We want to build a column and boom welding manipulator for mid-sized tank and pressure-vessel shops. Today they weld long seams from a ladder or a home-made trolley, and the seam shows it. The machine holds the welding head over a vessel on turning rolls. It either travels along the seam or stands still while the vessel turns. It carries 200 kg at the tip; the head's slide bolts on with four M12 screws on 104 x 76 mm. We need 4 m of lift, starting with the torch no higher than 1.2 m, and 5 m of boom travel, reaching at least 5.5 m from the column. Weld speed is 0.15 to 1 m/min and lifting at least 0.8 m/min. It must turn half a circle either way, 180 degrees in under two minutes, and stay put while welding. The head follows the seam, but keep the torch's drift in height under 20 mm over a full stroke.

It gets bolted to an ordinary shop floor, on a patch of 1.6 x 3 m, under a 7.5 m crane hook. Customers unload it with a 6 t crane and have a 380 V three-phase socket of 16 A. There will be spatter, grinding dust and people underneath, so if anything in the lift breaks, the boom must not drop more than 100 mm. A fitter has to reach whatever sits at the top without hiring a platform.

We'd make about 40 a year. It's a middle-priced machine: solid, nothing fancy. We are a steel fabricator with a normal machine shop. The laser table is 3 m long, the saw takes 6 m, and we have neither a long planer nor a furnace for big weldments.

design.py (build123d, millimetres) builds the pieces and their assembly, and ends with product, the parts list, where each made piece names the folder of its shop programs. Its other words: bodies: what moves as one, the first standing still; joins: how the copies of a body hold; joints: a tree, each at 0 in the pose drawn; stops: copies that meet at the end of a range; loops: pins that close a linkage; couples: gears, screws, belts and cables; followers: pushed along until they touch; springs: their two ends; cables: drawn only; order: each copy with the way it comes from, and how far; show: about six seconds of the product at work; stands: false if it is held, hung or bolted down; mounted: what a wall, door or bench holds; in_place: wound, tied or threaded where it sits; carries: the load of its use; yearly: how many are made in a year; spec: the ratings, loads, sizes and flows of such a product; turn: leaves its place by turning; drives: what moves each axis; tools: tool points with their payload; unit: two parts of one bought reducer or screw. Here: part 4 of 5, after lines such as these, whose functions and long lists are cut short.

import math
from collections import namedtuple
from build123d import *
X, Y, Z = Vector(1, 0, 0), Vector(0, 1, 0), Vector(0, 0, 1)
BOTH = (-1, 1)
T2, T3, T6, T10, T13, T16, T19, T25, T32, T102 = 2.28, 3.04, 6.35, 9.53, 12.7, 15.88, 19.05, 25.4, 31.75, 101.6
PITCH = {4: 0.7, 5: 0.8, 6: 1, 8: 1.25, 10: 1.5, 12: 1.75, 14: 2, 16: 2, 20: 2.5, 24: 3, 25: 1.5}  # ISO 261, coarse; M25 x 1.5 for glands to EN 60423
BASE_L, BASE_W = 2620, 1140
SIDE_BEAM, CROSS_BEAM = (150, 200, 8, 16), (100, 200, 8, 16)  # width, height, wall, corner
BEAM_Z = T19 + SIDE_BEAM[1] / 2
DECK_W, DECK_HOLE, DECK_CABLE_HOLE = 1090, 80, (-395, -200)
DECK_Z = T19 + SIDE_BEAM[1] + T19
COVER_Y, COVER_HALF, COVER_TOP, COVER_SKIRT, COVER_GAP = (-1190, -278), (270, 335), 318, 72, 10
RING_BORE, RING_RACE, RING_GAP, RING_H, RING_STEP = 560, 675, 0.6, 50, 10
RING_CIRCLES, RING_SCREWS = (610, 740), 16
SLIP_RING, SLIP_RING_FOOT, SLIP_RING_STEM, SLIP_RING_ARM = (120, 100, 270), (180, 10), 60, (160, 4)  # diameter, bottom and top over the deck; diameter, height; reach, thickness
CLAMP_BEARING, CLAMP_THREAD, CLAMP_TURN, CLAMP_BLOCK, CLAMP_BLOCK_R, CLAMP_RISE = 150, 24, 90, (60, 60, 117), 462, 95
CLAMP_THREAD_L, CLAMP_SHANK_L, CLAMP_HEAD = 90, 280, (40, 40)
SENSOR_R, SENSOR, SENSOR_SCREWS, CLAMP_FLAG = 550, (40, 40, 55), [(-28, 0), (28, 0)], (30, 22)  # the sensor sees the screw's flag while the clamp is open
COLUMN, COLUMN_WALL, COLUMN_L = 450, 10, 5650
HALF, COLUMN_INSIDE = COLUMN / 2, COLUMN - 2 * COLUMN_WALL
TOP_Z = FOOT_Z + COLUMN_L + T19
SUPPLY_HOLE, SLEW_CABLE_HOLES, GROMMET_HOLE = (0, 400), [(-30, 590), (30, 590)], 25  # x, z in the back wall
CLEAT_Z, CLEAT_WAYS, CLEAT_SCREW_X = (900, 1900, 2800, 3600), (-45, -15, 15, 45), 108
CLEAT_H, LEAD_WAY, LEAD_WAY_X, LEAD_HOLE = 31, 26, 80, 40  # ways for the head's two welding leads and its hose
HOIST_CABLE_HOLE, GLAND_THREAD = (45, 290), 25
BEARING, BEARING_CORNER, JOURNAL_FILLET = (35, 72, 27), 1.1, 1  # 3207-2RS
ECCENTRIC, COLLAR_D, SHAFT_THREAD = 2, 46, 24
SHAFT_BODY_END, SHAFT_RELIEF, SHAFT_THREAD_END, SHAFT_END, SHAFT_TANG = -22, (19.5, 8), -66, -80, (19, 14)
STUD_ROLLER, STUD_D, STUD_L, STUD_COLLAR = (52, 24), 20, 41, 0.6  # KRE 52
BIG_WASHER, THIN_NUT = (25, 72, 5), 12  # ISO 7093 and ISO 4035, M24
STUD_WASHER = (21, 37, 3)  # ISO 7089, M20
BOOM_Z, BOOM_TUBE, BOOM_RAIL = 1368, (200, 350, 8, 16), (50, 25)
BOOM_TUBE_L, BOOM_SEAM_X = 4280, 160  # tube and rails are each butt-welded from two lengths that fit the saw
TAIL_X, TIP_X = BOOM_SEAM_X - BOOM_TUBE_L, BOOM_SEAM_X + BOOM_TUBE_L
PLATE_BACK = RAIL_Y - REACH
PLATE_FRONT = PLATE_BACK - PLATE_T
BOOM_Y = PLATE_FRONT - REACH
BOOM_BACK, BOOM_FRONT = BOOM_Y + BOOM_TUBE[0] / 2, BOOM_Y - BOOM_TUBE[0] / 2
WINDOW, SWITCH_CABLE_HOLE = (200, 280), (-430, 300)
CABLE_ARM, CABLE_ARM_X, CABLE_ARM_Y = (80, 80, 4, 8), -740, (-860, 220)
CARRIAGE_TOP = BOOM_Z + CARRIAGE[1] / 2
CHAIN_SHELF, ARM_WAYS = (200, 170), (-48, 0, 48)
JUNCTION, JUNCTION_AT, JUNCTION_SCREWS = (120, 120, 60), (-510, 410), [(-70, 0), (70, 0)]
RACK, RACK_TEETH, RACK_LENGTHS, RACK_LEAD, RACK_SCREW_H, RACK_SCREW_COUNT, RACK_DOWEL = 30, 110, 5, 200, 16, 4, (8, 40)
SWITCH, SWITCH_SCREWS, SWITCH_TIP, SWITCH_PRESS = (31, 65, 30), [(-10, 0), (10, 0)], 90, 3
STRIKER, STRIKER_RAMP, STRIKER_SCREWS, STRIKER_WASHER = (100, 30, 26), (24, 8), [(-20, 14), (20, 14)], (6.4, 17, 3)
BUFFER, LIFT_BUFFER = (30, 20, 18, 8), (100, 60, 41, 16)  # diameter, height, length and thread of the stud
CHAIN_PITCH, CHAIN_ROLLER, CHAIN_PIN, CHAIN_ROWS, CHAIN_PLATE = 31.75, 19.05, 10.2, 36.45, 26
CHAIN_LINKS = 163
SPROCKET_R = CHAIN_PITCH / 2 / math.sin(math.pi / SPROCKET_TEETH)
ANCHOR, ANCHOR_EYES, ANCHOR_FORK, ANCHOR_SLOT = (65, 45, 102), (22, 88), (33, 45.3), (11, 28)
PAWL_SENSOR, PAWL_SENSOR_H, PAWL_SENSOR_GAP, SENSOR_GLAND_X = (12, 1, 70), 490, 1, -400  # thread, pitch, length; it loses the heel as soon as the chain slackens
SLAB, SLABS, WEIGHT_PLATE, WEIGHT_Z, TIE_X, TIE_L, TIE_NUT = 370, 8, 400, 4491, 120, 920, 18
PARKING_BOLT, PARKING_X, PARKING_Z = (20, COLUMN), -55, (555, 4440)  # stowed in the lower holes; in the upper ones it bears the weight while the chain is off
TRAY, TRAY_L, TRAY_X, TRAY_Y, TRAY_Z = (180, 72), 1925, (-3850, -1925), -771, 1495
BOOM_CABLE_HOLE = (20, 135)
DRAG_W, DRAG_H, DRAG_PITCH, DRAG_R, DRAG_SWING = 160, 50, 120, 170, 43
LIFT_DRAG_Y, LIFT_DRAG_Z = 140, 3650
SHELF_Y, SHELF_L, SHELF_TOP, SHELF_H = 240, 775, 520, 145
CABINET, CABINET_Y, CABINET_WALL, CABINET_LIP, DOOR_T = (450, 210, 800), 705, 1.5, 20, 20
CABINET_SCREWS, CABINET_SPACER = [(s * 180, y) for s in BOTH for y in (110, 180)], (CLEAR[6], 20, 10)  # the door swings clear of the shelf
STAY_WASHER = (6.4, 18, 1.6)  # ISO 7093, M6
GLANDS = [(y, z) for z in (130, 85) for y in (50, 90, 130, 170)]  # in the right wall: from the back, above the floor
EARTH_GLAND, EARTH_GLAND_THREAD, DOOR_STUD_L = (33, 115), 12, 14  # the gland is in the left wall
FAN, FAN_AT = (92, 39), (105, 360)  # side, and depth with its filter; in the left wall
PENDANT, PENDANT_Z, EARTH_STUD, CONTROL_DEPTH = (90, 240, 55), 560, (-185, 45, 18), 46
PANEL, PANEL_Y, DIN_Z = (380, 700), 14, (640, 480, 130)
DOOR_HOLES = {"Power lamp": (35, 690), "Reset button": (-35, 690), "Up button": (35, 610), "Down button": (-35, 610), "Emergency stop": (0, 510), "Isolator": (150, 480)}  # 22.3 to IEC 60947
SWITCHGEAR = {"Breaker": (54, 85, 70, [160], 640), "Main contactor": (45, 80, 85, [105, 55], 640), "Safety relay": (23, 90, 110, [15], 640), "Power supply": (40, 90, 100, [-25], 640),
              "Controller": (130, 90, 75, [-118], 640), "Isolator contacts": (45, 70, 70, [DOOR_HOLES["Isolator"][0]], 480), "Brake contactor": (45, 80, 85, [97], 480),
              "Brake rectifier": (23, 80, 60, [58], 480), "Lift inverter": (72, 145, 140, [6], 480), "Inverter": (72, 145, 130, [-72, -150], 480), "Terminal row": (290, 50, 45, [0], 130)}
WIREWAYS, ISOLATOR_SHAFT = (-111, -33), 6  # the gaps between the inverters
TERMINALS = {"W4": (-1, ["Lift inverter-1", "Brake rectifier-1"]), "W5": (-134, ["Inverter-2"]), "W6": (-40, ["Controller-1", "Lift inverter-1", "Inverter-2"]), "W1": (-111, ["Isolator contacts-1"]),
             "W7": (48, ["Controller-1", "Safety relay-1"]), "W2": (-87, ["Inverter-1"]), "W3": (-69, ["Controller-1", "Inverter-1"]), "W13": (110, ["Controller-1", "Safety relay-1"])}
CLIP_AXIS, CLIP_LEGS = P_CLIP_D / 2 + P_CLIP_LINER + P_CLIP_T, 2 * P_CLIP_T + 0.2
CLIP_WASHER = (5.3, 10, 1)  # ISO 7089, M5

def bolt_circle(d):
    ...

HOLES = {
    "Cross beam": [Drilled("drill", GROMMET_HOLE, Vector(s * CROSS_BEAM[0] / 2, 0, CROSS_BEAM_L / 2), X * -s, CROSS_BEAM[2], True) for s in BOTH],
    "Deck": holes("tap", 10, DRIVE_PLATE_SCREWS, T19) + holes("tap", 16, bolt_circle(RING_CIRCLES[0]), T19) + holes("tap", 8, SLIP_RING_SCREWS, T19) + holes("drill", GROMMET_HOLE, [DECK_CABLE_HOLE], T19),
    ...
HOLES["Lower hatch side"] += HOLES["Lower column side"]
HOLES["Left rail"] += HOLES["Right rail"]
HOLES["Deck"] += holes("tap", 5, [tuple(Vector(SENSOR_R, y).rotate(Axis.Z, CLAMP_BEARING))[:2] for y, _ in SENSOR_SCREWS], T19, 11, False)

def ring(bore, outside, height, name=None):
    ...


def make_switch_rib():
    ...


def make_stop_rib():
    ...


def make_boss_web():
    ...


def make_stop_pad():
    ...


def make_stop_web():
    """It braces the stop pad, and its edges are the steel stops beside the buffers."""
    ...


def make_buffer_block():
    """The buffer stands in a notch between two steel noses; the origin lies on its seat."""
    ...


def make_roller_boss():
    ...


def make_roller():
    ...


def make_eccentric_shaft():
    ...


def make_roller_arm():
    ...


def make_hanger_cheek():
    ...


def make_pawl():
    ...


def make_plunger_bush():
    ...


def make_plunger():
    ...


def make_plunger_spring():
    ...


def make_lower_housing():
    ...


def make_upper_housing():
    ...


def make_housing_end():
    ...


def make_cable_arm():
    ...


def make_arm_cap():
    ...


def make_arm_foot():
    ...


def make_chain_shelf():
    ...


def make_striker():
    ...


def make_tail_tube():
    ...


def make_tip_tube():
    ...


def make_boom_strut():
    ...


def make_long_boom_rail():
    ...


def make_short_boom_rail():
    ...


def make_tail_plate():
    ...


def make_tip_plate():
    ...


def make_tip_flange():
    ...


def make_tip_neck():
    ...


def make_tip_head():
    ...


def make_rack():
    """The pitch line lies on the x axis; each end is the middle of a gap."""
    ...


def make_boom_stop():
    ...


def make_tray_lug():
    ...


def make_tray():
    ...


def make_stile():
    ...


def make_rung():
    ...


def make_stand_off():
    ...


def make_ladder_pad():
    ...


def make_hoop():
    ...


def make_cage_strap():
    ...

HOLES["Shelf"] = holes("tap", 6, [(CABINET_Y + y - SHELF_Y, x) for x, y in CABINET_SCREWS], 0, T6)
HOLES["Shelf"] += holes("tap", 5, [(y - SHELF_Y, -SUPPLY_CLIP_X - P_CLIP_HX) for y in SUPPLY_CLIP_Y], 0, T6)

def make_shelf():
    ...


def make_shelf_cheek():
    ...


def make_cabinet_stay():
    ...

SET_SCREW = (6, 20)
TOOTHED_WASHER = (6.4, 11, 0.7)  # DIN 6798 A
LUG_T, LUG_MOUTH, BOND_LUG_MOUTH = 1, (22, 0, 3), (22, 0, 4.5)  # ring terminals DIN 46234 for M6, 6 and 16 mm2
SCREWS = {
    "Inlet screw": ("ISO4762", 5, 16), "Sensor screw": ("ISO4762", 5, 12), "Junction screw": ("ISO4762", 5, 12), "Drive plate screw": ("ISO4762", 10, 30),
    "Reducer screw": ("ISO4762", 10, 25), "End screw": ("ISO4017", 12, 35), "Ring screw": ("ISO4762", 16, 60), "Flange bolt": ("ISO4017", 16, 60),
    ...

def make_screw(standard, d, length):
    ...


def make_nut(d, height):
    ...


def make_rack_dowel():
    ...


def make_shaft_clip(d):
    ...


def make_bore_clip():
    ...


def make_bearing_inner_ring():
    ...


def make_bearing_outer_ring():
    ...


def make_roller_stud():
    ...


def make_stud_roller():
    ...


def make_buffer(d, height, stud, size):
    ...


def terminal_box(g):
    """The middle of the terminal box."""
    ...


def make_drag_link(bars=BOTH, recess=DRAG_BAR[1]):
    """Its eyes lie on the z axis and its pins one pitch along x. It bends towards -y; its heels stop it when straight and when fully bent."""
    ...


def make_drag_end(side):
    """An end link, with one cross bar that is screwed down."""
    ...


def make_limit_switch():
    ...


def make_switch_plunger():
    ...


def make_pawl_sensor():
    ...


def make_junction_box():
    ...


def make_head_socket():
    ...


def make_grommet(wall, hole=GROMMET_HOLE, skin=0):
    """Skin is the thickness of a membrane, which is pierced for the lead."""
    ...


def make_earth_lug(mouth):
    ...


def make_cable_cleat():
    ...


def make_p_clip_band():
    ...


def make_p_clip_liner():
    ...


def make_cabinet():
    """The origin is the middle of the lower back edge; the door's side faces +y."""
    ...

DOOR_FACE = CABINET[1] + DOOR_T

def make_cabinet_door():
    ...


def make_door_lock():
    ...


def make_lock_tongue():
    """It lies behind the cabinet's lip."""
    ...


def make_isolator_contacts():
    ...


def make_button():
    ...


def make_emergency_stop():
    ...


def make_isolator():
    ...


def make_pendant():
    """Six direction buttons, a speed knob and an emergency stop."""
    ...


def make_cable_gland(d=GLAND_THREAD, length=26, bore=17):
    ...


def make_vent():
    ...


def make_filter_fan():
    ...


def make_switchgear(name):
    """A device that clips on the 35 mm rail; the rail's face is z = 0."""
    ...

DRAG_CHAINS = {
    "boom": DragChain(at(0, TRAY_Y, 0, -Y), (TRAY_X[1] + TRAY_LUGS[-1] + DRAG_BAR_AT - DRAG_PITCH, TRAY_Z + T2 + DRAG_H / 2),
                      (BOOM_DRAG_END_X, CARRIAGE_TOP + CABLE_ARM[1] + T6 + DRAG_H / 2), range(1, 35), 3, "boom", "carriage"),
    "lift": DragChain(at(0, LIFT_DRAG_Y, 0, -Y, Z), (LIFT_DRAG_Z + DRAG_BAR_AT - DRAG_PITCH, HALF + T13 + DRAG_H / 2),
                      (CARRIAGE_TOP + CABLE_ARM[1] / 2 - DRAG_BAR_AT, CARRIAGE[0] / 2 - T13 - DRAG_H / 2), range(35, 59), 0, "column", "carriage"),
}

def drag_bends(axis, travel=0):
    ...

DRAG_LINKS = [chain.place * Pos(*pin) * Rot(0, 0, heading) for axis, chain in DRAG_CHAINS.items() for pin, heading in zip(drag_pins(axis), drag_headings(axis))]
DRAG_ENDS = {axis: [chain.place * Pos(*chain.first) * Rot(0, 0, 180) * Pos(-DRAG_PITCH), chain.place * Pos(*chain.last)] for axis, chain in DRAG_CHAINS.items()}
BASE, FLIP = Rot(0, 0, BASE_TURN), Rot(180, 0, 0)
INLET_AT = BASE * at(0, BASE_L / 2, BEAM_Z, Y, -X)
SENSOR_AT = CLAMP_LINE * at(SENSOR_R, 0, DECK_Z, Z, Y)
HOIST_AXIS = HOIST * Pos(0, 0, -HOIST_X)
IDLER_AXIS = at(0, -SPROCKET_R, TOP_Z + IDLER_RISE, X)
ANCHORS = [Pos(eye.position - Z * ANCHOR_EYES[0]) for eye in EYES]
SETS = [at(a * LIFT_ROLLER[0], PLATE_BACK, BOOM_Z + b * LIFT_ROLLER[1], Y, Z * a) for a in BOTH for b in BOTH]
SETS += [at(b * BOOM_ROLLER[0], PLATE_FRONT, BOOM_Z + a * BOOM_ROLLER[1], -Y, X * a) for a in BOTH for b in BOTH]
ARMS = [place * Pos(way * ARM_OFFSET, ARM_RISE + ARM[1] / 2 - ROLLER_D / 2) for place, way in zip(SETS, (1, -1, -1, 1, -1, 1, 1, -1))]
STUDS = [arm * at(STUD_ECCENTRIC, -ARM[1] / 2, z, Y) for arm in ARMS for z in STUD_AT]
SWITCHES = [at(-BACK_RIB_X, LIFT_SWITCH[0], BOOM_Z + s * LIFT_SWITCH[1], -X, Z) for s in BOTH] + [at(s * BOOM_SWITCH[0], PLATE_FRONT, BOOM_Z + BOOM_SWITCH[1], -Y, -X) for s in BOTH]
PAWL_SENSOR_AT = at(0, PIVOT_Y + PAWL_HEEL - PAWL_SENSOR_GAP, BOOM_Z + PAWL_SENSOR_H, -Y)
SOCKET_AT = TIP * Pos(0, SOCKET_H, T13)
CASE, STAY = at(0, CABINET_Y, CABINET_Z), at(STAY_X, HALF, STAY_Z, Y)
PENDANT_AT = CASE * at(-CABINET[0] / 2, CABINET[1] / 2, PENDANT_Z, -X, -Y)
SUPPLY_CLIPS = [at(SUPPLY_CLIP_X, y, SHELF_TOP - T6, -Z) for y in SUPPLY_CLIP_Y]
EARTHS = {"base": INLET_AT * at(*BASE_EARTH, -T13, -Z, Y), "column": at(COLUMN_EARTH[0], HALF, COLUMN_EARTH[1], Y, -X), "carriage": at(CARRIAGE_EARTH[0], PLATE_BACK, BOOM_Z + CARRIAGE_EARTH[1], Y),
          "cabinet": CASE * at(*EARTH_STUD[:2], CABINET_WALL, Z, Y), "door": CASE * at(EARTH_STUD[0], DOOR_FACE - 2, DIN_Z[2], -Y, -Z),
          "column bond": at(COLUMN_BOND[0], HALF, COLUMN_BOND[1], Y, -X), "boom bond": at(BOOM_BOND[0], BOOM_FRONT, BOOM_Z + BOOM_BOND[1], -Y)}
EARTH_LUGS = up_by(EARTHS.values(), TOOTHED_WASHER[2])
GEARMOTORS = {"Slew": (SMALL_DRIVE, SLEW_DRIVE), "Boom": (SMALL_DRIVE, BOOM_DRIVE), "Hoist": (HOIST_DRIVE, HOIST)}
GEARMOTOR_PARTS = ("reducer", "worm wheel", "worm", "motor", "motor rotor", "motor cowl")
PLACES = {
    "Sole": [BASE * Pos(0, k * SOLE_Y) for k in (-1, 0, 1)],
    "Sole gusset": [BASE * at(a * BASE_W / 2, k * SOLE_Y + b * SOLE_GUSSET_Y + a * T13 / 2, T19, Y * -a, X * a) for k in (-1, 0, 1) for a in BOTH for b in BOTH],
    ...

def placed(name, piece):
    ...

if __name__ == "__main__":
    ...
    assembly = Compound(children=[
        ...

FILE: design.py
        *placed("Boss web", make_boss_web()),  # Boss web
        *placed("Switch rib", make_switch_rib()),  # Switch rib
        *placed("Stop rib", make_stop_rib()),  # Stop rib
        *placed("Stop pad", make_stop_pad()),  # Stop pad
        *placed("Stop web", make_stop_web()),  # Stop web
        *placed("Hanger cheek", make_hanger_cheek()),  # Hanger cheek
        *placed("Buffer block", make_buffer_block()),  # Buffer block
        *placed("Buffer", make_buffer(*BUFFER)),  # Buffer
        *placed("Roller boss", make_roller_boss()),  # Roller boss
        *placed("Eccentric shaft", make_eccentric_shaft()),  # Eccentric shaft
        *placed("Roller", make_roller()),  # Roller
        *placed("Bearing inner ring", make_bearing_inner_ring()),  # Bearing inner ring
        *placed("Bearing outer ring", make_bearing_outer_ring()),  # Bearing outer ring
        *placed("Bore circlip", make_bore_clip()),  # Bore circlip
        *placed("Shaft circlip", make_shaft_clip(BEARING[0])),  # Shaft circlip
        *placed("Shaft washer", ring(*BIG_WASHER)),  # Shaft washer
        *placed("Shaft nut", make_nut(SHAFT_THREAD, THIN_NUT)),  # Shaft nut
        *placed("Roller arm", make_roller_arm()),  # Roller arm
        *placed("Arm screw", make_screw(*SCREWS["Arm screw"])),  # Arm screw
        *placed("Roller stud", make_roller_stud()),  # Roller stud
        *placed("Stud roller", make_stud_roller()),  # Stud roller
        *placed("Stud washer", ring(*STUD_WASHER)),  # Stud washer
        *placed("Stud nut", make_nut(STUD_D, 10)),  # Stud nut
        *placed("Pawl", make_pawl()),  # Pawl
        *placed("Plunger bush", make_plunger_bush()),  # Plunger bush
        *placed("Plunger", make_plunger()),  # Plunger
        *placed("Plunger spring", make_plunger_spring()),  # Plunger spring
        *placed("Pawl sensor", make_pawl_sensor()),  # Pawl sensor
        *placed("Sensor nut", make_nut(PAWL_SENSOR[0], 6)),  # Sensor nut
        *placed("Sensor gland", make_cable_gland(EARTH_GLAND_THREAD, 20, 6.5)),  # Sensor gland
        *placed("Limit switch", make_limit_switch()),  # Limit switch
        *placed("Switch plunger", make_switch_plunger()),  # Switch plunger
        *placed("Switch screw", make_screw(*SCREWS["Switch screw"])),  # Switch screw
        *placed("Striker", make_striker()),  # Striker
        *placed("Striker washer", ring(*STRIKER_WASHER)),  # Striker washer
        *placed("Striker screw", make_screw(*SCREWS["Striker screw"])),  # Striker screw
        *placed("Lower housing", make_lower_housing()),  # Lower housing
        *placed("Upper housing", make_upper_housing()),  # Upper housing
        *placed("Housing end", make_housing_end()),  # Housing end
        *placed("Housing screw", make_screw(*SCREWS["Housing screw"])),  # Housing screw
        *placed("Cable arm", make_cable_arm()),  # Cable arm
        *placed("Arm foot", make_arm_foot()),  # Arm foot
        *placed("Arm foot screw", make_screw(*SCREWS["Arm foot screw"])),  # Arm foot screw
        *placed("Chain shelf", make_chain_shelf()),  # Chain shelf
        *placed("Arm cap", make_arm_cap()),  # Arm cap
        *placed("Junction box", make_junction_box()),  # Junction box
        *placed("Junction screw", make_screw(*SCREWS["Junction screw"])),  # Junction screw
        *placed("Tail tube", make_tail_tube()),  # Tail tube
        *placed("Tip tube", make_tip_tube()),  # Tip tube
        *placed("Boom strut", make_boom_strut()),  # Boom strut
        *placed("Long boom rail", make_long_boom_rail()),  # Long boom rail
        *placed("Short boom rail", make_short_boom_rail()),  # Short boom rail
        *placed("Tail plate", make_tail_plate()),  # Tail plate
        *placed("Tip plate", make_tip_plate()),  # Tip plate
        *placed("Head socket", make_head_socket()),  # Head socket
        *placed("Socket screw", make_screw(*SCREWS["Socket screw"])),  # Socket screw
        *placed("Tip flange", make_tip_flange()),  # Tip flange
        *placed("Tip screw", make_screw(*SCREWS["Tip screw"])),  # Tip screw
        *placed("Tip neck", make_tip_neck()),  # Tip neck
        *placed("Tip head", make_tip_head()),  # Tip head
        *placed("Head bolt", make_screw(*SCREWS["Head bolt"])),  # Head bolt
        *placed("Rack", make_rack()),  # Rack
        *placed("Rack screw", make_screw(*SCREWS["Rack screw"])),  # Rack screw
        *placed("Rack dowel", make_rack_dowel()),  # Rack dowel
        *placed("Boom stop", make_boom_stop()),  # Boom stop
        *placed("Stop screw", make_screw(*SCREWS["Stop screw"])),  # Stop screw
        *placed("Tray lug", make_tray_lug()),  # Tray lug
        *placed("Tray", make_tray()),  # Tray
        *placed("Tray screw", make_screw(*SCREWS["Tray screw"])),  # Tray screw
        *placed("Drag link", make_drag_link()),  # Drag link
        *placed("Drag chain foot", make_drag_end(1)),  # Drag chain foot
        *placed("Drag chain saddle", make_drag_end(-1)),  # Drag chain saddle
        *placed("Drag chain screw", make_screw(*SCREWS["Drag chain screw"])),  # Drag chain screw
        *placed("Saddle screw", make_screw(*SCREWS["Saddle screw"])),  # Saddle screw
        *placed("Stile", make_stile()),  # Stile
        *placed("Rung", make_rung()),  # Rung
        *placed("Stand off", make_stand_off()),  # Stand off
        *placed("Ladder pad", make_ladder_pad()),  # Ladder pad
        *placed("Ladder bolt", make_screw(*SCREWS["Ladder bolt"])),  # Ladder bolt
        *placed("Hoop", make_hoop()),  # Hoop
        *placed("Cage strap", make_cage_strap()),  # Cage strap
        *placed("Shelf", make_shelf()),  # Shelf
        *placed("Shelf cheek", make_shelf_cheek()),  # Shelf cheek
        *placed("Shelf bolt", make_screw(*SCREWS["Shelf bolt"])),  # Shelf bolt
        *placed("Cabinet spacer", ring(*CABINET_SPACER)),  # Cabinet spacer
        *placed("Cabinet", make_cabinet()),  # Cabinet
        *placed("Cabinet door", make_cabinet_door()),  # Cabinet door
        *placed("Stay washer", ring(*STAY_WASHER)),  # Stay washer
        *placed("Cabinet screw", make_screw(*SCREWS["Cabinet screw"])),  # Cabinet screw
        *placed("Cabinet stay", make_cabinet_stay()),  # Cabinet stay
        *placed("Stay bolt", make_screw(*SCREWS["Stay bolt"])),  # Stay bolt
        *placed("Stay nut", make_nut(6, 5.2)),  # Stay nut
        *placed("Door lock", make_door_lock()),  # Door lock
        *placed("Lock tongue", make_lock_tongue()),  # Lock tongue
        *placed("Power lamp", make_button()),  # Power lamp
        *placed("Reset button", make_button()),  # Reset button
        *placed("Up button", make_button()),  # Up button
        *placed("Down button", make_button()),  # Down button
        *placed("Emergency stop", make_emergency_stop()),  # Emergency stop
        *placed("Isolator", make_isolator()),  # Isolator
        *placed("Panel nut", make_nut(22, 6)),  # Panel nut
        *placed("Isolator contacts", make_isolator_contacts()),  # Isolator contacts
        *placed("Pendant", make_pendant()),  # Pendant
        *placed("Breaker", make_switchgear("Breaker")),  # Breaker
        *placed("Main contactor", make_switchgear("Main contactor")),  # Main contactor
        *placed("Power supply", make_switchgear("Power supply")),  # Power supply
        *placed("Controller", make_switchgear("Controller")),  # Controller
        *placed("Safety relay", make_switchgear("Safety relay")),  # Safety relay
        *placed("Brake contactor", make_switchgear("Brake contactor")),  # Brake contactor
        *placed("Brake rectifier", make_switchgear("Brake rectifier")),  # Brake rectifier
        *placed("Inverter", make_switchgear("Inverter")),  # Inverter
        *placed("Lift inverter", make_switchgear("Lift inverter")),  # Lift inverter
        *placed("Terminal row", make_switchgear("Terminal row")),  # Terminal row
        *placed("Vent", make_vent()),  # Vent
        *placed("Filter fan", make_filter_fan()),  # Filter fan
        *placed("Cable gland", make_cable_gland()),  # Cable gland
        *placed("Gland nut", make_nut(GLAND_THREAD, 6)),  # Gland nut
        *placed("Twin gland", make_cable_gland()),  # Twin gland
        *placed("Earth gland", make_cable_gland(EARTH_GLAND_THREAD, 20, 6.5)),  # Earth gland
        *placed("Earth gland nut", make_nut(EARTH_GLAND_THREAD, 5)),  # Earth gland nut
        *placed("Earth washer", ring(*TOOTHED_WASHER)),  # Earth washer
        *placed("Earth lug", make_earth_lug(LUG_MOUTH)),  # Earth lug
        *placed("Bond lug", make_earth_lug(BOND_LUG_MOUTH)),  # Bond lug
        *placed("Earth bolt", make_screw(*SCREWS["Earth bolt"])),  # Earth bolt
        *placed("Earth nut", make_nut(6, 5.2)),  # Earth nut
        *placed("Duct grommet", make_grommet(CROSS_BEAM[2])),  # Duct grommet
        *placed("Deck grommet", make_grommet(T19)),  # Deck grommet
        *placed("Cabinet grommet", make_grommet(CABINET_WALL, LEAD_HOLE, 1)),  # Cabinet grommet
        *placed("Arm grommet", make_grommet(CABLE_ARM[2] + T6, LEAD_HOLE)),  # Arm grommet
        *placed("Lead grommet", make_grommet(BOOM_TUBE[2], LEAD_HOLE, 1)),  # Lead grommet
        *placed("Column grommet", make_grommet(COLUMN_WALL)),  # Column grommet
        *placed("Boom grommet", make_grommet(BOOM_TUBE[2])),  # Boom grommet
        *placed("Cable cleat", make_cable_cleat()),  # Cable cleat
        *placed("Cleat screw", make_screw(*SCREWS["Cleat screw"])),  # Cleat screw
        *placed("P-clip band", make_p_clip_band()),  # P-clip band
        *placed("P-clip liner", make_p_clip_liner()),  # P-clip liner
        *placed("Clip washer", ring(*CLIP_WASHER)),  # Clip washer
        *placed("Clip screw", make_screw(*SCREWS["Clip screw"])),  # Clip screw
    ])


# ---------------------------------------------------------------- the product

def each(*names):
    return [f"{name}-{k + 1}" for name in names for k in range(len(PLACES[name]))]


def some(name, *numbers):
    return [f"{name}-{k}" for k in numbers]


def pair(name, k):
    return some(name, 2 * k - 1, 2 * k)


def put(copies, way=Z, travel=60):
    return {"put": [copies] if isinstance(copies, str) else copies, "from": way, "travel": travel}


def axis_of(place):
    return place.z_axis.direction


def fit(copies, travel=60, way=1):
    """Steps that bring each copy in along its own z axis."""
    steps = {}
    for copy in copies:
        name, _, number = copy.rpartition("-")
        steps.setdefault(tuple(round(v * way, 6) + 0 for v in axis_of(PLACES[name][int(number) - 1])), []).append(copy)
    return [put(batch, direction, travel) for direction, batch in steps.items()]


def one_by_one(copies, way=Z, travel=60):
    return [put(copy, way, travel) for copy in copies]


def group(name, first, *steps):
    return {"group": name, "steps": [{"put": [first] if isinstance(first, str) else first}, *steps]}


def welds(copies, *others):
    return [[copy, other, "weld"] for copy in copies for other in others]


def hinge(name, carrier, place, axis=None, **more):
    return {"name": name, "type": "hinge", "on": carrier, "moves": name, "at": place.position, "axis": axis or axis_of(place), **more}


def thread(male, d, start, end, pitch=None):
    return {"male": male, "d": d, "pitch": pitch or PITCH[d], "from": start, "to": end}


def made(material, finish, *names):
    return {name: {"folder": name.lower().replace(" ", "_"), "material": material, "finish": finish,
                   "threads": [thread(False, h.d, h.at, h.at + h.along * h.depth, h.fine) for h in HOLES.get(name, []) if h.kind == "tap"]} for name in names}


def bought(name, material, finish, grams, *threads):
    return {"bought": name, "material": material, "finish": finish, "grams": grams, "threads": list(threads)}


def gearmotor(axis, name, case, grams):
    looks = ((case, DARK), ("phosphor bronze", "bronze"), ("steel", "steel"), ("aluminium", DARK), ("steel", "steel"), ("mild steel", DARK))
    return {f"{axis} {part}": bought(name, *look, mass) for part, look, mass in zip(GEARMOTOR_PARTS, looks, grams)}


def gearmotor_copies(axis):
    return each(*(f"{axis} {part}" for part in GEARMOTOR_PARTS))


def earth_point(k):
    """Washer, lug and bolt or nut, in the order in which they go on."""
    fasteners = each("Earth bolt")[:3] + each("Earth nut") + each("Earth bolt")[3:]
    return [f"Earth washer-{k}", each("Earth lug", "Bond lug")[k - 1], fasteners[k - 1]]


def roller_steps(k):
    """Presses the bearings into a roller, sets it on its shaft, and locks the shaft in its boss."""
    out = axis_of(SETS[k - 1])
    return [group(f"roller {k}", f"Roller-{k}", *[put([f"Bearing inner ring-{n}", f"Bearing outer ring-{n}"], out, 70) for n in (2 * k - 1, 2 * k)],
                  put(f"Bore circlip-{k}", out, 20), put(f"Eccentric shaft-{k}", -out, 80), put(f"Shaft circlip-{k}", out, 20)),
            put(f"@roller {k}", out, 200), *one_by_one([f"Shaft washer-{k}", *pair("Shaft nut", k)], -out)]


def arm_steps(k):
    away = ARMS[k - 1].y_axis.direction
    return [group(f"arm {k}", f"Roller arm-{k}", *[put([f"Roller stud-{n}", f"Stud roller-{n}"], -away) for n in (2 * k - 1, 2 * k)],
                  put(pair("Stud washer", k), away, 30), put(pair("Stud nut", k), away, 30)),
            put(f"@arm {k}", away, 40), *fit(pair("Arm screw", k))]


def pinion_steps(axis, k, place):
    """Keys a pinion's shaft into the hollow shaft of its gearmotor."""
    out = axis_of(place)
    return [group(f"{axis} pinion", f"{axis} pinion-1", put(f"Pinion key-{k}", place.x_axis.direction, 20)), put(f"@{axis} pinion", out, 180),
            *one_by_one([f"End washer-{k}", f"End screw-{k}"], -out, 40)]


def tube_at(x):
    return "Tail tube-1" if x < BOOM_SEAM_X else "Tip tube-1"


def link_body(chain, k):
    return f"link {k}" if k in chain.links[chain.still:] else chain.start


def glide(*stations):
    steps, pose, before = [], {}, (0, 0, 0, 0)
    rest = {axis: drag_bends(axis) for axis in DRAG_CHAINS}
    for *goal, frames in stations:
        for frame in range(1, frames + 1):
            move = {axis: round(a + (b - a) * frame / frames, 1) for axis, a, b in zip(("slew", "lift", "boom", "clamp"), before, goal)}
            for axis, chain in DRAG_CHAINS.items():
                move.update({f"link {k}": round(a - b, 5) + 0 for k, a, b in zip(chain.links, drag_bends(axis, move[axis]), rest[axis]) if k in chain.links[chain.still:]})
            steps.append({"move": {name: value for name, value in move.items() if pose.get(name) != value}, "seconds": 0.08, "steady": True})
            pose = move
        before = goal
    return steps


def lay(body, corners, d):
    """The points of a cable of diameter d along straight runs, with rounded corners."""
    corners = [Vector(p) for p in corners]
    ways = [(b - a).normalized() for a, b in zip(corners, corners[1:])]
    points = [[body, corners[0], ways[0]]]
    for corner, a, b in zip(corners[1:], ways, ways[1:]):
        back = 3.3 * d * math.tan(math.radians(a.get_angle(b)) / 2)
        points += [[body, corner - a * back, a], [body, corner + b * back, b]]
    return points + [[body, corners[-1], ways[-1]]]


def within(place, *points):
    return [(place * Pos(*p)).position for p in points]


def cable(d, *runs, finish="black rubber"):
    return {"d": d, "finish": finish, "through": [point for run in runs for point in run]}


def lift_chain(x):
    """One row of the lift chain's link plates, from the pawl over sprocket and idler to the counterweight."""
    drive, idler = HOIST_AXIS.position + X * x, IDLER_AXIS.position + X * x
    way = (idler - drive).normalized()
    ends = [anchor.position + Vector(x, 0, ANCHOR_EYES[1] + CHAIN_PITCH) for anchor in ANCHORS]
    wraps = [["column" if x else body, centre + X.cross(heading) * SPROCKET_R, heading] for body, centre, heading in (
        ("column", drive, Z), ("sprocket", drive, Y), ("column", drive, way), ("column", idler, way), ("idler", idler, (way - Z).normalized()), ("column", idler, -Z))]
    # The first end hangs on the pawl, which rides on the carriage, and the chain runs on over both wheels
    return cable(17, [["carriage", ends[0], Z], *wraps, ["counterweight", ends[1], -Z]], finish="blackened steel")


DARK, YELLOW, GREY = "#202423 paint", "#d4900a paint", "#a0a19e paint"
S235, S355, C45, CRMO = "mild steel S235", "structural steel S355", "steel C45", "alloy steel 42CrMo4"
SETS_1_TO_8, STUDS_1_TO_16 = range(1, len(SETS) + 1), range(1, len(STUDS) + 1)
STILL_LINKS = each("Drag link")[:DRAG_CHAINS["boom"].still]
TRACKS = [("lift", "Left rail-1"), ("lift", "Right rail-1"), ("boom", "Long boom rail-1"), ("boom", "Long boom rail-2")]
DRIVE_RATIOS = {"Slew": ("base", "slew pinion", 11, 50), "Hoist": ("column", "sprocket", 13, 60), "Boom": ("carriage", "boom pinion", 6, 36)}  # cycloidal stage, worm stage
HOIST_UNIT = "cycloidal and worm reducer 780:1, centres 135, 1400 N m, with IEC 90 motor 1.5 kW 1420 rpm 380 V and spring brake 16 N m"
RING_UNIT = "four-point ball slewing ring 560 x 804 x 60, outside teeth m6 z132, with lip seals and a grease way in its face"
BEARING_UNIT, STUD_UNIT = "double-row ball bearing 3207-2RS, 35 x 72 x 27", "stud track roller KRE 52 PP, needle bearing, eccentric collar 24, M20 x 1.5, hexagon socket at both ends"
FLANGE_UNIT, SWITCH_UNIT = "square flange ball bearing unit, size 210, bore 50, with grub screws", "limit switch EN 50047, roller plunger, 1 NC + 1 NO, 3 A 24 V"
SLIP_RING_UNIT = "slip ring, 7 ways and earth of 25 A 500 V and 3 signal ways, with a geared cam limit switch of two contacts"
CLIP_UNIT = "P-clip 14 mm, band 12 wide, rubber-lined steel, M5"
CASE_UNIT, LOCK_UNIT = "steel enclosure 450 x 800 x 230, with sealed door, earth studs, mounting plate and rails", "quarter-turn cabinet lock 22 mm, for a double-bit key"

PIECES = {
    **made(S235, DARK, "Sole", "Sole gusset", "Side beam", "Cross beam", "Deck", "Front end plate", "Rear end plate", "Ring seat", "Ring guard", "Cover post", "Drive plate", "Foot flange",
           "Foot gusset", "Crush post", "Top plate", "Lift stop", "Drag chain pad", "Bearing stand", "Idler lug", "Guard front", "Guard back", "Guard front side", "Guard back side", "Weight plate", "Weight slab",
           "Buffer block", "Tip flange", "Tip neck", "Tip head", "Striker", "Boom stop", "End washer", "Top cleat", "Hatch cover", "Clamp block", "Cabinet stay"),
    **made(S355, DARK, "Column front", "Column back", "Lower column side", "Upper column side", "Weight lug", "Carriage plate", "Front rib", "Switch rib",
           "Stop rib", "Hanger cheek", "Roller boss", "Roller arm", "Lower hatch side", "Upper hatch side", "Boss web", "Stop pad", "Stop web"),
    **made(S355, "blackened steel", "Clamp screw", "Clamp lever", "Clamp flag"),
    **made("wear steel 450 HB", DARK, "Ratchet strip"),
    **made(C45, "#353837 paint", "Left rail", "Right rail"),
    **made(S355, YELLOW, "Tail tube", "Tip tube", "Boom strut"),
    **made(S235, YELLOW, "Slew cover", "Lower housing", "Upper housing", "Housing end", "Cable arm", "Arm cap", "Arm foot", "Chain shelf", "Tail plate", "Tip plate", "Tray lug", "Tray", "Stile", "Rung",
           "Stand off", "Ladder pad", "Hoop", "Cage strap", "Shelf", "Shelf cheek"),
    **made(C45, "blackened steel", "Sprocket", "Idler", "Idler spacer"),
    **made(C45, "steel", "Rack", "Long boom rail", "Short boom rail"),
    **made(CRMO, "blackened steel", "Slew pinion", "Boom pinion", "Hoist shaft", "Idler pin", "Roller", "Eccentric shaft", "Chain anchor", "Pawl", "Pawl pin", "Hanger pin"),  # from tempered bar
    **made("stainless steel 420", "stainless steel", "Plunger"),
    **made("phosphor bronze", "bronze", "Plunger bush", "Clamp pad"),
    **made("spring steel", "steel", "Plunger spring"),
    **made("acetal (POM)", "white plastic", "Guide pad"),
    **{name: {"bought": f"{standard} M{d}x{length}"} for name, (standard, d, length) in SCREWS.items()},
    "Tie rod": {"bought": f"ROD M20x{TIE_L}"},
    "Idler set screw": {"bought": f"ISO4026 M{SET_SCREW[0]}x{SET_SCREW[1]}"},
    "Tie nut": {"bought": "ISO4032 M20"},
    "Tie lock nut": {"bought": "ISO4035 M20"},
    "Stud washer": {"bought": "ISO7089 M20"},
    "Shaft nut": {"bought": "ISO4035 M24"},
    "Stud nut": {"bought": "ISO4035 M20x1.5"},
    "Sensor nut": {"bought": "ISO4035 M12x1"},
    "Stay nut": {"bought": "ISO4032 M6"},
    "Drive plate washer": {"bought": "ISO7089 M10"},
    "Rack dowel": {"bought": f"ISO2338 {RACK_DOWEL[0]}x{RACK_DOWEL[1]}"},
    "Parking bolt": bought("hexagon bolt DIN 931 M20 x 450, class 8.8", "steel", "blackened steel", 1180, thread(True, PARKING_BOLT[0], Z * (65 - PARKING_BOLT[1]), Z * -PARKING_BOLT[1])),
    "Access plug": bought("blanking plug M25 x 1.5, nylon", "PA6", "black plastic", 7, thread(True, GLAND_THREAD, (0, 0, 0), Z * -9)),
    "Grease nipple": bought("grease nipple M6, DIN 71412 A", "steel", "zinc steel", 2.5, thread(True, 6, (0, 0, 0), Z * -5.5)),
    "Stay washer": bought("large washer ISO 7093 M6, 6.4 x 18 x 1.6", "steel", "zinc steel", 2.8),
    "Shaft washer": bought("large washer ISO 7093 M24, 25 x 72 x 5", "steel", "zinc steel", 140),
    "Pad washer": bought("thick washer DIN 7349 for M8", "steel", "zinc steel", 9),
    "Striker washer": bought("thick washer DIN 7349 for M6", "steel", "zinc steel", 4.6),
    "Cabinet spacer": bought("spacer sleeve 6.6 x 20 x 10", "steel", "zinc steel", 22),
    "Pinion key": bought("parallel key DIN 6885 A 10 x 8 x 80", C45, "steel", 49),
    "Hoist key": bought("parallel key DIN 6885 A 18 x 11 x 110", C45, "steel", 165),
    "Pin circlip": bought("shaft circlip DIN 471 20 x 1.2, groove 19 x 1.3", "spring steel", "blackened steel", 1.4),
    "Shaft circlip": bought("shaft circlip DIN 471 35 x 1.5, groove 33 x 1.6", "spring steel", "blackened steel", 4),
    "Pawl circlip": bought("shaft circlip DIN 471 25 x 1.2, groove 23.9 x 1.3", "spring steel", "blackened steel", 1.9),
    "Sprocket circlip": bought("shaft circlip DIN 471 60 x 2, groove 57 x 2.15", "spring steel", "blackened steel", 13),
    "Bore circlip": bought("bore circlip DIN 472 72 x 2.5, groove 75 x 2.65", "spring steel", "blackened steel", 19),
    "Bearing inner ring": bought(BEARING_UNIT, "bearing steel 100Cr6", "steel", 130),
    "Bearing outer ring": bought(BEARING_UNIT, "bearing steel 100Cr6", "steel", 320),
    "Roller stud": bought(STUD_UNIT, "bearing steel 100Cr6", "steel", 220, thread(True, STUD_D, Z * (STUD_L - 21), Z * STUD_L, 1.5)),
    "Stud roller": bought(STUD_UNIT, "bearing steel 100Cr6", "steel", 240),
    "Flange bearing": bought(FLANGE_UNIT, "cast iron", DARK, 2100),
    "Flange bearing ring": bought(FLANGE_UNIT, "bearing steel 100Cr6", "steel", 350),
    "Slewing inner ring": bought(RING_UNIT, CRMO, "blackened steel", 41000),
    "Slewing gear ring": bought(RING_UNIT, CRMO, "blackened steel", 48000,
                                *[thread(False, 16, (x, y, RING_H + RING_STEP), (x, y, RING_H + RING_STEP - 36)) for x, y in bolt_circle(RING_CIRCLES[1])]),
    **gearmotor("Slew", "cycloidal and worm reducer 550:1, centres 75, 350 N m, with IEC 80 motor 0.55 kW 1400 rpm 380 V", "aluminium", (7000, 2800, 3200, 6000, 2200, 300)),
    **gearmotor("Boom", "cycloidal and worm reducer 216:1, centres 75, 350 N m, with IEC 80 motor 0.75 kW 1400 rpm 380 V", "aluminium", (7000, 2800, 3200, 6800, 2400, 300)),
    **gearmotor("Hoist", HOIST_UNIT, "cast iron", (52000, 12000, 6000, 11000, 4500, 600)),

    "Hoist brake": bought(HOIST_UNIT, "steel", "zinc steel", 3100),
    "Chain link": bought(f"connecting link, one of the two ends of a roller chain 20B-2 to ISO 606 with {CHAIN_LINKS} links between them", "steel", "blackened steel", 250),
    "Lift buffer": bought("rubber buffer 100 x 60, stud M16", "rubber", "black rubber", 800, thread(True, LIFT_BUFFER[3], (0, 0, 0), Z * -LIFT_BUFFER[2])),
    "Buffer": bought("rubber buffer 30 x 20, stud M8", "rubber", "black rubber", 35, thread(True, BUFFER[3], (0, 0, 0), Z * -BUFFER[2])),
    "Limit switch": bought(SWITCH_UNIT, "PA6-GF30", "dark grey plastic", 80),
    "Switch plunger": bought(SWITCH_UNIT, "steel", "steel", 25),
    "Slew sensor": bought("inductive proximity sensor 40 x 40, range 15 mm, 24 V", "PBT-GF30", "black plastic", 130),
    "Pawl sensor": bought("inductive proximity sensor M12 x 1, 70 long, range 2 mm, 24 V", "brass", "zinc steel", 35, thread(True, PAWL_SENSOR[0], (0, 0, 0), Z * PAWL_SENSOR[2], PAWL_SENSOR[1])),
    "Slip ring hub": bought(SLIP_RING_UNIT, "aluminium", GREY, 3000),
    "Slip ring housing": bought(SLIP_RING_UNIT, "aluminium", GREY, 2500),
    "Junction box": bought("junction box 120 x 120 x 60, IP65, with terminals and glands", "aluminium", GREY, 650),
    "Supply inlet": bought("panel inlet IEC 60309, 3P+N+E, 16 A 400 V", "PA6 V0", "red plastic", 150),
    "Head socket": bought("bulkhead socket for the welding head's controls, 16 poles and earth, 16 A 400 V, in a metal housing", "aluminium", "black paint", 260),
    "Drag link": bought(f"cable drag chain link {DRAG_W} x {DRAG_H}, pitch {DRAG_PITCH}, bend radius {DRAG_R}", "PA6", "black plastic", 115),
    "Drag chain foot": bought(f"cable drag chain end link {DRAG_W} x {DRAG_H}, fixed outside", "PA6", "black plastic", 80),
    "Drag chain saddle": bought(f"cable drag chain end link {DRAG_W} x {DRAG_H}, fixed inside", "PA6", "black plastic", 80),
    "Cabinet": bought(CASE_UNIT, "mild steel", GREY, 16000, thread(True, 6, (*EARTH_STUD[:2], CABINET_WALL), EARTH_STUD)),
    "Cabinet door": bought(CASE_UNIT, "mild steel", GREY, 6300, thread(True, 6, *[(EARTH_STUD[0], DOOR_FACE - y, DIN_Z[2]) for y in (2, DOOR_STUD_L)])),
    "Door lock": bought(LOCK_UNIT, "zinc", "black plastic", 60, thread(True, 14, Z * -2.05, Z * -DOOR_T)),
    "Lock tongue": bought(LOCK_UNIT, "steel", "zinc steel", 60, thread(False, 14, Z * -2.05, Z * (-DOOR_T - CABINET_WALL))),
    **{name: bought(title, "PA6", f"{colour} plastic", grams, thread(True, 22, (0, 0, 0), Z * -CONTROL_DEPTH, 1.5)) for name, title, colour, grams in (
        ("Power lamp", "signal lamp 22 mm, LED 24 V 0.5 W", "white", 15), ("Reset button", "push button 22 mm, momentary, blue", "blue", 15),
        ("Up button", "push button 22 mm, momentary, white", "white", 15), ("Down button", "push button 22 mm, momentary, black", "black", 15),
        ("Emergency stop", "emergency stop button 22 mm, 40 mm head, twist release", "red", 35))},
    "Panel nut": bought("lock nut M22 x 1.5 for controls", "PA6", "black plastic", 2, thread(False, 22, (0, 0, 0), Z * 6, 1.5)),
    "Isolator": bought("door handle 22 mm for a rotary isolator, which holds the door shut unless it is off", "PA6 V0", "black plastic", 90, thread(True, 22, (0, 0, 0), Z * -14, 1.5)),
    "Pendant": bought("pendant station 24 V, six push buttons, speed knob and emergency stop, with a rubber-faced magnet of 100 N", "PP", "yellow plastic", 800),
    **{name: bought(title, "PC V0", f"{colour} plastic", grams) for name, title, colour, grams in (
        ("Breaker", "circuit breaker, 3 poles, C10, 400 V", "white", 350), ("Main contactor", "contactor, 3 poles, 18 A 400 V, coil 24 V", "grey", 480),
        ("Power supply", "rail power supply 380 V to 24 V, 2.5 A", "grey", 400), ("Controller", "compact PLC 24 V, 24 inputs, 16 relay outputs, 2 analogue inputs, 4 analogue outputs", "dark grey", 520),
        ("Safety relay", "safety relay 24 V, two channels, monitored reset, 4 contacts of 6 A", "yellow", 200), ("Isolator contacts", "rotary isolator switch, 3 poles, 20 A 400 V, with door shaft", "grey", 200),
        ("Brake contactor", "contactor, 3 poles, 9 A 400 V, coil 24 V", "grey", 450), ("Lift inverter", "vector inverter 1.5 kW, 380 V, 4.1 A, with torque limit, brake control and safe torque off", "dark grey", 1300),
        ("Brake rectifier", "brake rectifier 380 V to 170 V, 1 A", "black", 90), ("Inverter", "vector inverter 0.75 kW, 380 V, 2.3 A, with torque limit and safe torque off", "dark grey", 1100),
        ("Terminal row", "row of 45 two-level rail terminals, 2.5 mm2, 24 A, with earth terminals", "grey", 650))},
    "Vent": bought("filter grille 130 x 130, IP54, snap-in", "ABS", "#84858a plastic", 110),
    "Filter fan": bought("filter fan 130 x 130, 24 V 4 W, 50 m3/h, IP54, snap-in", "ABS", "#84858a plastic", 220),
    "Cable gland": bought("cable gland M25, cable 8 to 17 mm, nylon", "PA6", "black plastic", 18, thread(True, GLAND_THREAD, (0, 0, 0), Z * -9)),
    "Twin gland": bought("cable gland M25, nylon, with an insert for two cables of 6 mm", "PA6", "black plastic", 20, thread(True, GLAND_THREAD, (0, 0, 0), Z * -9)),
    **{name: bought("cable gland M12, cable 3 to 6.5 mm, nylon", "PA6", "black plastic", 5, thread(True, EARTH_GLAND_THREAD, (0, 0, 0), Z * -9, 1.5)) for name in ("Earth gland", "Sensor gland")},
    "Earth gland nut": bought("gland lock nut M12 x 1.5, nylon", "PA6", "black plastic", 1, thread(False, EARTH_GLAND_THREAD, (0, 0, 0), Z * 5, 1.5)),
    "Gland nut": bought("gland lock nut M25 x 1.5, nylon", "PA6", "black plastic", 2, thread(False, GLAND_THREAD, (0, 0, 0), Z * 6)),
    **{f"{where} grommet": bought(f"rubber grommet for a {hole} mm hole, {panel} mm panel", "rubber", "black rubber", grams) for where, hole, panel, grams in (
        ("Column", GROMMET_HOLE, 10, 5), ("Boom", GROMMET_HOLE, 8, 5), ("Duct", GROMMET_HOLE, 8, 5), ("Deck", GROMMET_HOLE, 19, 8), ("Arm", LEAD_HOLE, 10, 9))},
    "Lead grommet": bought(f"rubber membrane grommet for a {LEAD_HOLE} mm hole, 8 mm panel", "rubber", "#d4900a plastic", 9),
    "Cabinet grommet": bought(f"rubber membrane grommet for a {LEAD_HOLE} mm hole, 1.5 mm panel", "rubber", "black rubber", 5),
    "Earth washer": bought("toothed lock washer DIN 6798 A for M6", "spring steel", "zinc steel", 0.3),
    "Earth nut": {"bought": "ISO4032 M6"},
    "Earth lug": bought("ring terminal DIN 46234, 6 mm2, for M6", "copper", "zinc steel", 2),
    "Bond lug": bought("ring terminal DIN 46234, 16 mm2, for M6", "copper", "zinc steel", 5),
    "Cable cleat": bought("cable cleat for four cables to 16 mm and two to 26 mm", "PA6", "black plastic", 130),
    "P-clip band": bought(CLIP_UNIT, "zinc steel", "zinc steel", 6.3),
    "P-clip liner": {**bought(CLIP_UNIT, "rubber", "black rubber", 1.5), "flexible": True},
    "Clip washer": {"bought": "ISO7089 M5"},
}
PIECES["Eccentric shaft"]["threads"] = [thread(True, SHAFT_THREAD, Z * SHAFT_THREAD_END, Z * (SHAFT_BODY_END - SHAFT_RELIEF[1]))]
PIECES["Clamp screw"]["threads"] = [thread(True, CLAMP_THREAD, (0, 0, 0), Z * CLAMP_THREAD_L)]

# Cable runs
CONDUIT_D, SUPPLY_D, HOIST_D, MOTOR_D, BOND_D, SIGNAL_D, WIRE_D = 25, 14, 14, 10, 8, 6, 4
CLEAT_Y, WIRE_Y = HALF + 10, 45
CONDUIT = [(CLEAT_WAYS[3], CLEAT_Y, 4150), (150, 390, 4450), (150, 420, 5350), (*HOIST_CABLE_HOLE, 5800)]
JUNCTION_X, JUNCTION_Z, JUNCTION_LID = JUNCTION_AT[0], BOOM_Z + JUNCTION_AT[1], PLATE_BACK + JUNCTION[2]


def from_cabinet(k, *corners):
    """From the terminal row out through gland k."""
    (x, _), (y, z) = list(TERMINALS.values())[k], GLANDS[k]
    return [*within(CASE, (x, WIRE_Y, DIN_Z[2] - 25), (x, WIRE_Y, 35), (120, y, 35), (180, y, z), (295 + 15 * (k % 4), y, z)), *corners]


def over_shelf(k, x, z, *corners):
    """From gland k, sagging over the shelf to the column's back."""
    low = SHELF_TOP + (25 if k < 4 else 10)
    return from_cabinet(k, (295 + 15 * (k % 4), 640 - 15 * (k % 4), low), (x + 60, 420, low), (x, HALF + 70, z), *corners)


def up_column(k, x, z, *corners):
    return over_shelf(k, x, SHELF_TOP + 110, (x, CLEAT_Y, SHELF_TOP + 230), (x, CLEAT_Y, z), *corners)


def to_slip_ring(k, x, z):
    """From gland k through the column's back and down into the slip ring's housing."""
    return lay("column", over_shelf(k, x, z, (x, 0, z), (x, 0, DECK_Z + SLIP_RING[2])), MOTOR_D)


def under_deck(x, y, *corners):
    """From the slip ring's hub down through the deck, and on at the height of the cross beams' ducts."""
    return within(BASE, (x, y, DECK_Z), (x, y, BEAM_Z), *corners)


def in_drag_chain(axis, lane):
    chain = DRAG_CHAINS[axis]
    return [[link_body(chain, k), (DRAG_LINKS[k - 1] * Pos(DRAG_PITCH / 2, 0, lane)).position, DRAG_LINKS[k - 1].x_axis.direction] for k in chain.links]


def to_carriage(k, way, lane, *corners):
    """From gland k up the column, through the lift's drag chain and on over the carriage."""
    (x0, y, _), (x1, _, z1) = [(end * Pos(0, 0, lane)).position for end in DRAG_ENDS["lift"]]
    z0 = LIFT_DRAG_Z + 190 + lane
    return [*lay("column", up_column(k, CLEAT_WAYS[way], z0, (x0, CLEAT_Y + 10, z0), (x0, y, z0), (x0, y, LIFT_DRAG_Z)), MOTOR_D), *in_drag_chain("lift", lane),
            *lay("carriage", [(x1, y, z1 + 45), (x1, y, z1 + 160), *(corners or [(JUNCTION_X - lane, y, z1 + 160), (JUNCTION_X - lane, y - 60, JUNCTION_Z), (JUNCTION_X - lane, JUNCTION_LID, JUNCTION_Z)])], MOTOR_D)]


def from_junction(d, dx, out, z, *corners):
    start = Vector(JUNCTION_X + dx, PLATE_BACK + out, JUNCTION_Z - JUNCTION[1] / 2)
    return cable(d, lay("carriage", [start, (start.X, start.Y, z), *corners], d))


def machine_cables():
    arm_z, floor_z = CARRIAGE_TOP + CABLE_ARM[1] / 2, BOOM_Z - BOOM_TUBE[1] / 2 + BOOM_TUBE[2] + MOTOR_D / 2 + 1
    hoist_box, slew_box, boom_box = [(place * Pos(terminal_box(g))).position for g, place in (GEARMOTORS[axis] for axis in ("Hoist", "Slew", "Boom"))]
    foot, saddle = [(end * Pos(DRAG_PITCH / 2)).position for end in DRAG_ENDS["boom"]]
    hole_x, hole_z, inside_y = BOOM_CABLE_HOLE[0], BOOM_Z + BOOM_CABLE_HOLE[1], BOOM_Y - BOOM_TUBE[0] / 4
    way_x, way_z = SWITCH_CABLE_HOLE[0], BOOM_Z + SWITCH_CABLE_HOLE[1]
    clipped = [(clip * Pos(0, s * 90, CLIP_AXIS)).position for clip, s in zip(SUPPLY_CLIPS, BOTH)]
    return [
        # W1 on each side of the slip ring; its loop passes over the slew cover and the clamp
        cable(SUPPLY_D, lay("column", from_cabinet(3, (335, 985, 560), (335, 1015, COVER_TOP + 22), (200, 1070, COVER_TOP + 62), *clipped, (0, 330, SUPPLY_HOLE[1]), (0, SLIP_RING[0] / 2, SUPPLY_HOLE[1])), SUPPLY_D)),
        cable(SUPPLY_D, lay("base", under_deck(0, 18, (0, BASE_L / 2 - 30, BEAM_Z)), SUPPLY_D)),
        cable(MOTOR_D, to_slip_ring(5, *SLEW_CABLE_HOLES[1])),
        cable(MOTOR_D, lay("base", [*under_deck(0, -18, (0, -343, BEAM_Z), (130, -343, BEAM_Z)), *[slew_box + BASE.x_axis.direction * out for out in (106, 25)]], MOTOR_D)),
        # W3 likewise
        cable(MOTOR_D, to_slip_ring(6, *SLEW_CABLE_HOLES[0])),
        cable(SIGNAL_D, lay("base", under_deck(-20, 0, (*DECK_CABLE_HOLE, BEAM_Z), (*DECK_CABLE_HOLE, DECK_Z + 24), (-480, -100, DECK_Z + SIGNAL_D))
                            + within(SENSOR_AT, (120, 0, 24), (SENSOR[0] / 2, 0, 24)), SIGNAL_D)),
        # W4, and the conduit that guards it beside the ladder
        cable(HOIST_D, lay("column", up_column(0, CLEAT_WAYS[3], CONDUIT[0][2], *CONDUIT[1:], (*HOIST_CABLE_HOLE, hoist_box.Z), hoist_box + Y * 140, hoist_box + Y * 47), HOIST_D)),
        cable(CONDUIT_D, lay("column", [Vector(CONDUIT[0]) + Y * 3, *CONDUIT[1:], (*HOIST_CABLE_HOLE, TOP_Z - T19)], CONDUIT_D)),
        # W5, W6, W7
        cable(MOTOR_D, to_carriage(1, 2, 30)),
        cable(MOTOR_D, to_carriage(2, 1, 0)),
        cable(MOTOR_D, to_carriage(4, 0, -30, (CABLE_ARM_X, CABLE_ARM_Y[1] + 50, arm_z + 107), (CABLE_ARM_X, CABLE_ARM_Y[1] + 50, arm_z), (CABLE_ARM_X, TRAY_Y, arm_z), (CABLE_ARM_X, TRAY_Y, saddle.Z), saddle),
              [[body, point, -way] for body, point, way in in_drag_chain("boom", 0)[::-1]],
              lay("boom", [foot, (hole_x, TRAY_Y, foot.Z), (hole_x, BOOM_FRONT - 40, hole_z), (hole_x, inside_y, hole_z), (hole_x + 330, inside_y, floor_z), (TIP_X - 250, inside_y, floor_z),
                           *within(SOCKET_AT, (0, 0, -100), (0, 0, -30))], MOTOR_D)),
        # W8, W9 to W12
        from_junction(MOTOR_D, -35, 42, JUNCTION_Z - 100, boom_box + Vector(100, 112, 300), boom_box + Y * 112, boom_box + Y * 47),
        from_junction(SIGNAL_D, 25, 15, JUNCTION_Z - 190, (-250, PLATE_BACK + 15, JUNCTION_Z - 190), *within(SWITCHES[0], (0, 23, 100), (0, 23, SWITCH[2]))),
        from_junction(SIGNAL_D, 45, 22, SWITCHES[1].position.Z, *within(SWITCHES[1], (0, 23, 100), (0, 23, SWITCH[2]))),
        *[from_junction(SIGNAL_D, 2 * dz, 42, way_z + dz, (way_x, PLATE_BACK + 42, way_z + dz), (way_x, PLATE_FRONT - 28, way_z + dz), *within(switch, (0, -70 - dz, 15), (0, -8, 15)))
          for switch, dz in zip(SWITCHES[2:], (4, -4))],
        cable(MOTOR_D, lay("column", from_cabinet(7, (340, CABINET_Y - 25, SHELF_TOP + 8), (-HALF - 28, CABINET_Y - 25, SHELF_TOP + 8),
                                                  *within(PENDANT_AT, (0, -PENDANT_Z, 28), (0, -PENDANT[1] / 2, 28))), MOTOR_D)),
        # W14
        cable(SIGNAL_D, lay("carriage", [*within(PAWL_SENSOR_AT, *[(x, 0, PAWL_SENSOR[2] + out) for x, out in ((0, 0), (0, 22), (SENSOR_GLAND_X, 22))]),
                                         (SENSOR_GLAND_X, PLATE_BACK + 45, BOOM_Z + PAWL_SENSOR_H), (JUNCTION_X + JUNCTION[0] / 2, PLATE_BACK + 45, JUNCTION_Z + 40)], SIGNAL_D)),
    ]


def boom_bond():
    """16 mm2 from the column through both drag chains to the boom; it bears a stray welding current."""
    lane, way, arm_z, arm_x = -55, ARM_WAYS[0], CARRIAGE_TOP + CABLE_ARM[1] / 2, CABLE_ARM_X - 10
    start, end = [within(place * Pos(BOND_LUG_MOUTH), (0, 0, 0), (run, 0, 0)) for place, run in zip(EARTH_LUGS[5:], (20, 58))]
    (x0, y, _), (x1, _, z1) = [(place * Pos(0, 0, lane)).position for place in DRAG_ENDS["lift"]]
    foot, saddle = [(place * Pos(DRAG_PITCH / 2, 0, -way)).position for place in DRAG_ENDS["boom"]]
    return cable(BOND_D, lay("column", [*start, (x0, CLEAT_Y + 10, start[0].Z), (x0, y, start[0].Z - 30), (x0, y, LIFT_DRAG_Z)], BOND_D), in_drag_chain("lift", lane),
                 lay("carriage", [(x1, y, z1 + 45), (x1, y, z1 + 140), (arm_x, CABLE_ARM_Y[1] + 70, arm_z + 80), (arm_x, CABLE_ARM_Y[1] + 70, arm_z - 15), (arm_x, saddle.Y, arm_z - 15),
                                  (arm_x, saddle.Y, saddle.Z), saddle], BOND_D),
                 [[body, point, -heading] for body, point, heading in in_drag_chain("boom", -way)[::-1]],
                 lay("boom", [foot, (end[1].X, foot.Y, foot.Z), *end[::-1]], BOND_D), finish="green and yellow plastic")


def terminal(copy, side, y):
    """A point on the upper (1) or lower (-1) face of a device in the cabinet."""
    name, _, number = copy.rpartition("-")
    _, height, _, xs, z = SWITCHGEAR[name]
    return Vector(xs[int(number) - 1], y, z + side * height / 2)


def cabinet_wires():
    """Bundles of single cores between the devices, down to the terminal row, and, with 24 V only, over the hinge to the door."""
    runs = []
    feeds = {"Breaker-1": ["Main contactor-1", "Power supply-1"], "Main contactor-1": ["Main contactor-2"], "Main contactor-2": ["Lift inverter-1", "Inverter-1", "Inverter-2", "Brake contactor-1"],
             "Power supply-1": ["Controller-1", "Safety relay-1"], "Safety relay-1": ["Main contactor-1", "Main contactor-2", "Controller-1", "Inverter-1"],
             "Controller-1": ["Lift inverter-1", "Inverter-1", "Inverter-2"], "Inverter-1": ["Inverter-2", "Lift inverter-1"], "Lift inverter-1": ["Brake contactor-1"], "Brake contactor-1": ["Brake rectifier-1"]}
    for k, (a, b) in enumerate((a, b) for a, fed in feeds.items() for b in fed):
        start = terminal(a, -1, 27 + 5 * (k % 8))
        end = terminal(b, 1 if terminal(b, 0, 0).Z < terminal(a, 0, 0).Z else -1, start.Y)
        runs.append([start, start - Z * 24, (end.X, end.Y, start.Z - 24), end])
    start = terminal("Isolator contacts-1", 1, WIRE_Y)
    runs.append([start, (start.X, start.Y, terminal("Breaker-1", -1, 0).Z)])
    row = terminal("Terminal row-1", 1, WIRE_Y).Z
    start, fan = terminal("Power supply-1", -1, FAN_AT[0] - FAN[0] / 2 + 5), Vector(FAN[1] - CABINET[0] / 2, 0, FAN_AT[1] - FAN[0] / 2 + 5)
    runs.append([(x, start.Y, z) for x, z in ((WIREWAYS[1], start.Z), (WIREWAYS[1], fan.Z), (fan.X, fan.Z))])
    for k, (x, copy) in enumerate((x, copy) for x, copies in TERMINALS.values() for copy in copies):
        start = terminal(copy, -1, 25 + 4 * (k % 8)) + X * 7
        lane = min(WIREWAYS, key=lambda way: abs(way - start.X)) if start.Z > DIN_Z[1] else start.X
        aside = [start - Z * 16, (lane, start.Y, start.Z - 16)] if lane != start.X else []
        runs.append([start, *aside, (lane, start.Y, 370), (x, start.Y, 240), (x, start.Y, row)])
    wires = [cable(WIRE_D, lay("column", within(CASE, *run), WIRE_D)) for run in runs]
    for k, (name, copy, dx) in enumerate((("Power lamp", "Controller-1", -45), ("Up button", "Controller-1", -15), ("Down button", "Controller-1", 0),
                                          ("Reset button", "Safety relay-1", -6), ("Emergency stop", "Safety relay-1", 6))):
        (x, z), end, back = DOOR_HOLES[name], terminal(copy, 1, 27 + 4 * k) + X * dx, DOOR_FACE - CONTROL_DEPTH
        z, loop, lane = z + 6 * (k % 3 - 1), 220 - 5 * k, -CABINET[0] / 2 + 20
        door = [(x, back, z), (x, back - 18, z), (lane + 40, back - 18, z), (lane + 40, back - 18, loop + 130)]
        case = [(lane, 110, loop + 20), (lane, 110, loop), (lane, end.Y, loop), *[(lane, end.Y, end.Z + 40)] * (end.Z > loop), (end.X, end.Y, max(end.Z + 40, loop)), end]
        wires.append(cable(WIRE_D, lay("door", within(CASE, *door), WIRE_D), lay("column", within(CASE, *case), WIRE_D)))
    return wires


def earth_wires():
    """4 mm2 each, to the studs of cabinet and door and to the earth bolts of base, column and carriage."""
    (x, y, _), (width, _, depth, _, row_z) = EARTH_STUD, SWITCHGEAR["Terminal row"]
    leads = {"carriage": [(48, 0, 17), (33, 0, 17), (15, 0, 0)]}
    lugs = {name: within(place * Pos(LUG_MOUTH), *leads.get(name, [(38, 0, 44), (38, 0, 0)]), (0, 0, 0)) for name, place in zip(EARTHS, EARTH_LUGS)}
    runs = [[("column", within(CASE, (-width / 2, y, row_z), (x, y, row_z)) + lugs["cabinet"])],
            [("column", within(CASE, (10 - width / 2, PANEL_Y + 7.5 + depth, row_z), (10 - width / 2, 130, row_z), (x, 130, row_z), (x, 130, row_z - 20))), ("door", lugs["door"])],
            [("base", within(INLET_AT, (16, 0, -30), (16, 0, -60)) + lugs["base"])],
            [("column", [*within(CASE, (-width / 2, *EARTH_GLAND), (-270, *EARTH_GLAND)), (-HALF, 500, SHELF_TOP + 10), *lugs["column"]])],
            [("carriage", lugs["carriage"])]]
    return [cable(WIRE_D, *[lay(body, corners, WIRE_D) for body, corners in run], finish="green and yellow plastic") for run in runs]


product = {
    "name": "Column and boom welding manipulator, 4 m lift",
    "yearly": 40,
    "pieces": PIECES,
    "bodies": {
        "base": each("Deck"),
        "column": each("Slewing gear ring", "Foot flange", "Flange bolt", "Column front", "Column back", "Lower column side", "Upper column side", "Foot gusset", "Left rail",
                       "Right rail", "Ratchet strip", "Top plate", "Lift stop", "Bearing stand", "Idler lug", "Idler pin", "Idler set screw", "Idler spacer", "Hoist reducer", "Hoist motor",
                       "Hoist motor cowl", "Hoist brake", "Hoist bolt", "Flange bearing", "Bearing bolt", "Guard front", "Guard back", "Guard front side", "Guard back side", "Guard screw", "Stile", "Rung", "Stand off",
                       "Ladder pad", "Ladder bolt", "Hoop", "Cage strap", "Shelf", "Shelf cheek", "Shelf bolt", "Cabinet spacer", "Cabinet", "Cabinet screw", *SWITCHGEAR, "Vent", "Cable gland",
                       "Gland nut", "Earth gland", "Earth gland nut", "Column grommet", "Pendant", "Cable cleat", "Cleat screw", "Lower hatch side", "Upper hatch side", "Hatch cover", "Hatch screw",
                       "Access plug", "Grease nipple", "Crush post", "Parking bolt", "Top cleat", "Top bolt", "Top screw", "Lift buffer", "Slip ring housing", "Stay washer", "Cabinet stay", "Stay bolt", "Stay nut",
                       "Cabinet grommet", "Filter fan", "P-clip band", "P-clip liner", "Clip washer", "Clip screw")
        + ["Drag chain pad-1", "Drag chain foot-1", *pair("Bearing inner ring", 9), *pair("Shaft circlip", 5), "Slip ring screw-5", *pair("Striker", 1), *some("Striker screw", 1, 2, 3, 4),
           *some("Striker washer", 1, 2, 3, 4), *pair("Drag chain screw", 1), *earth_point(2), *earth_point(4), *earth_point(6)],
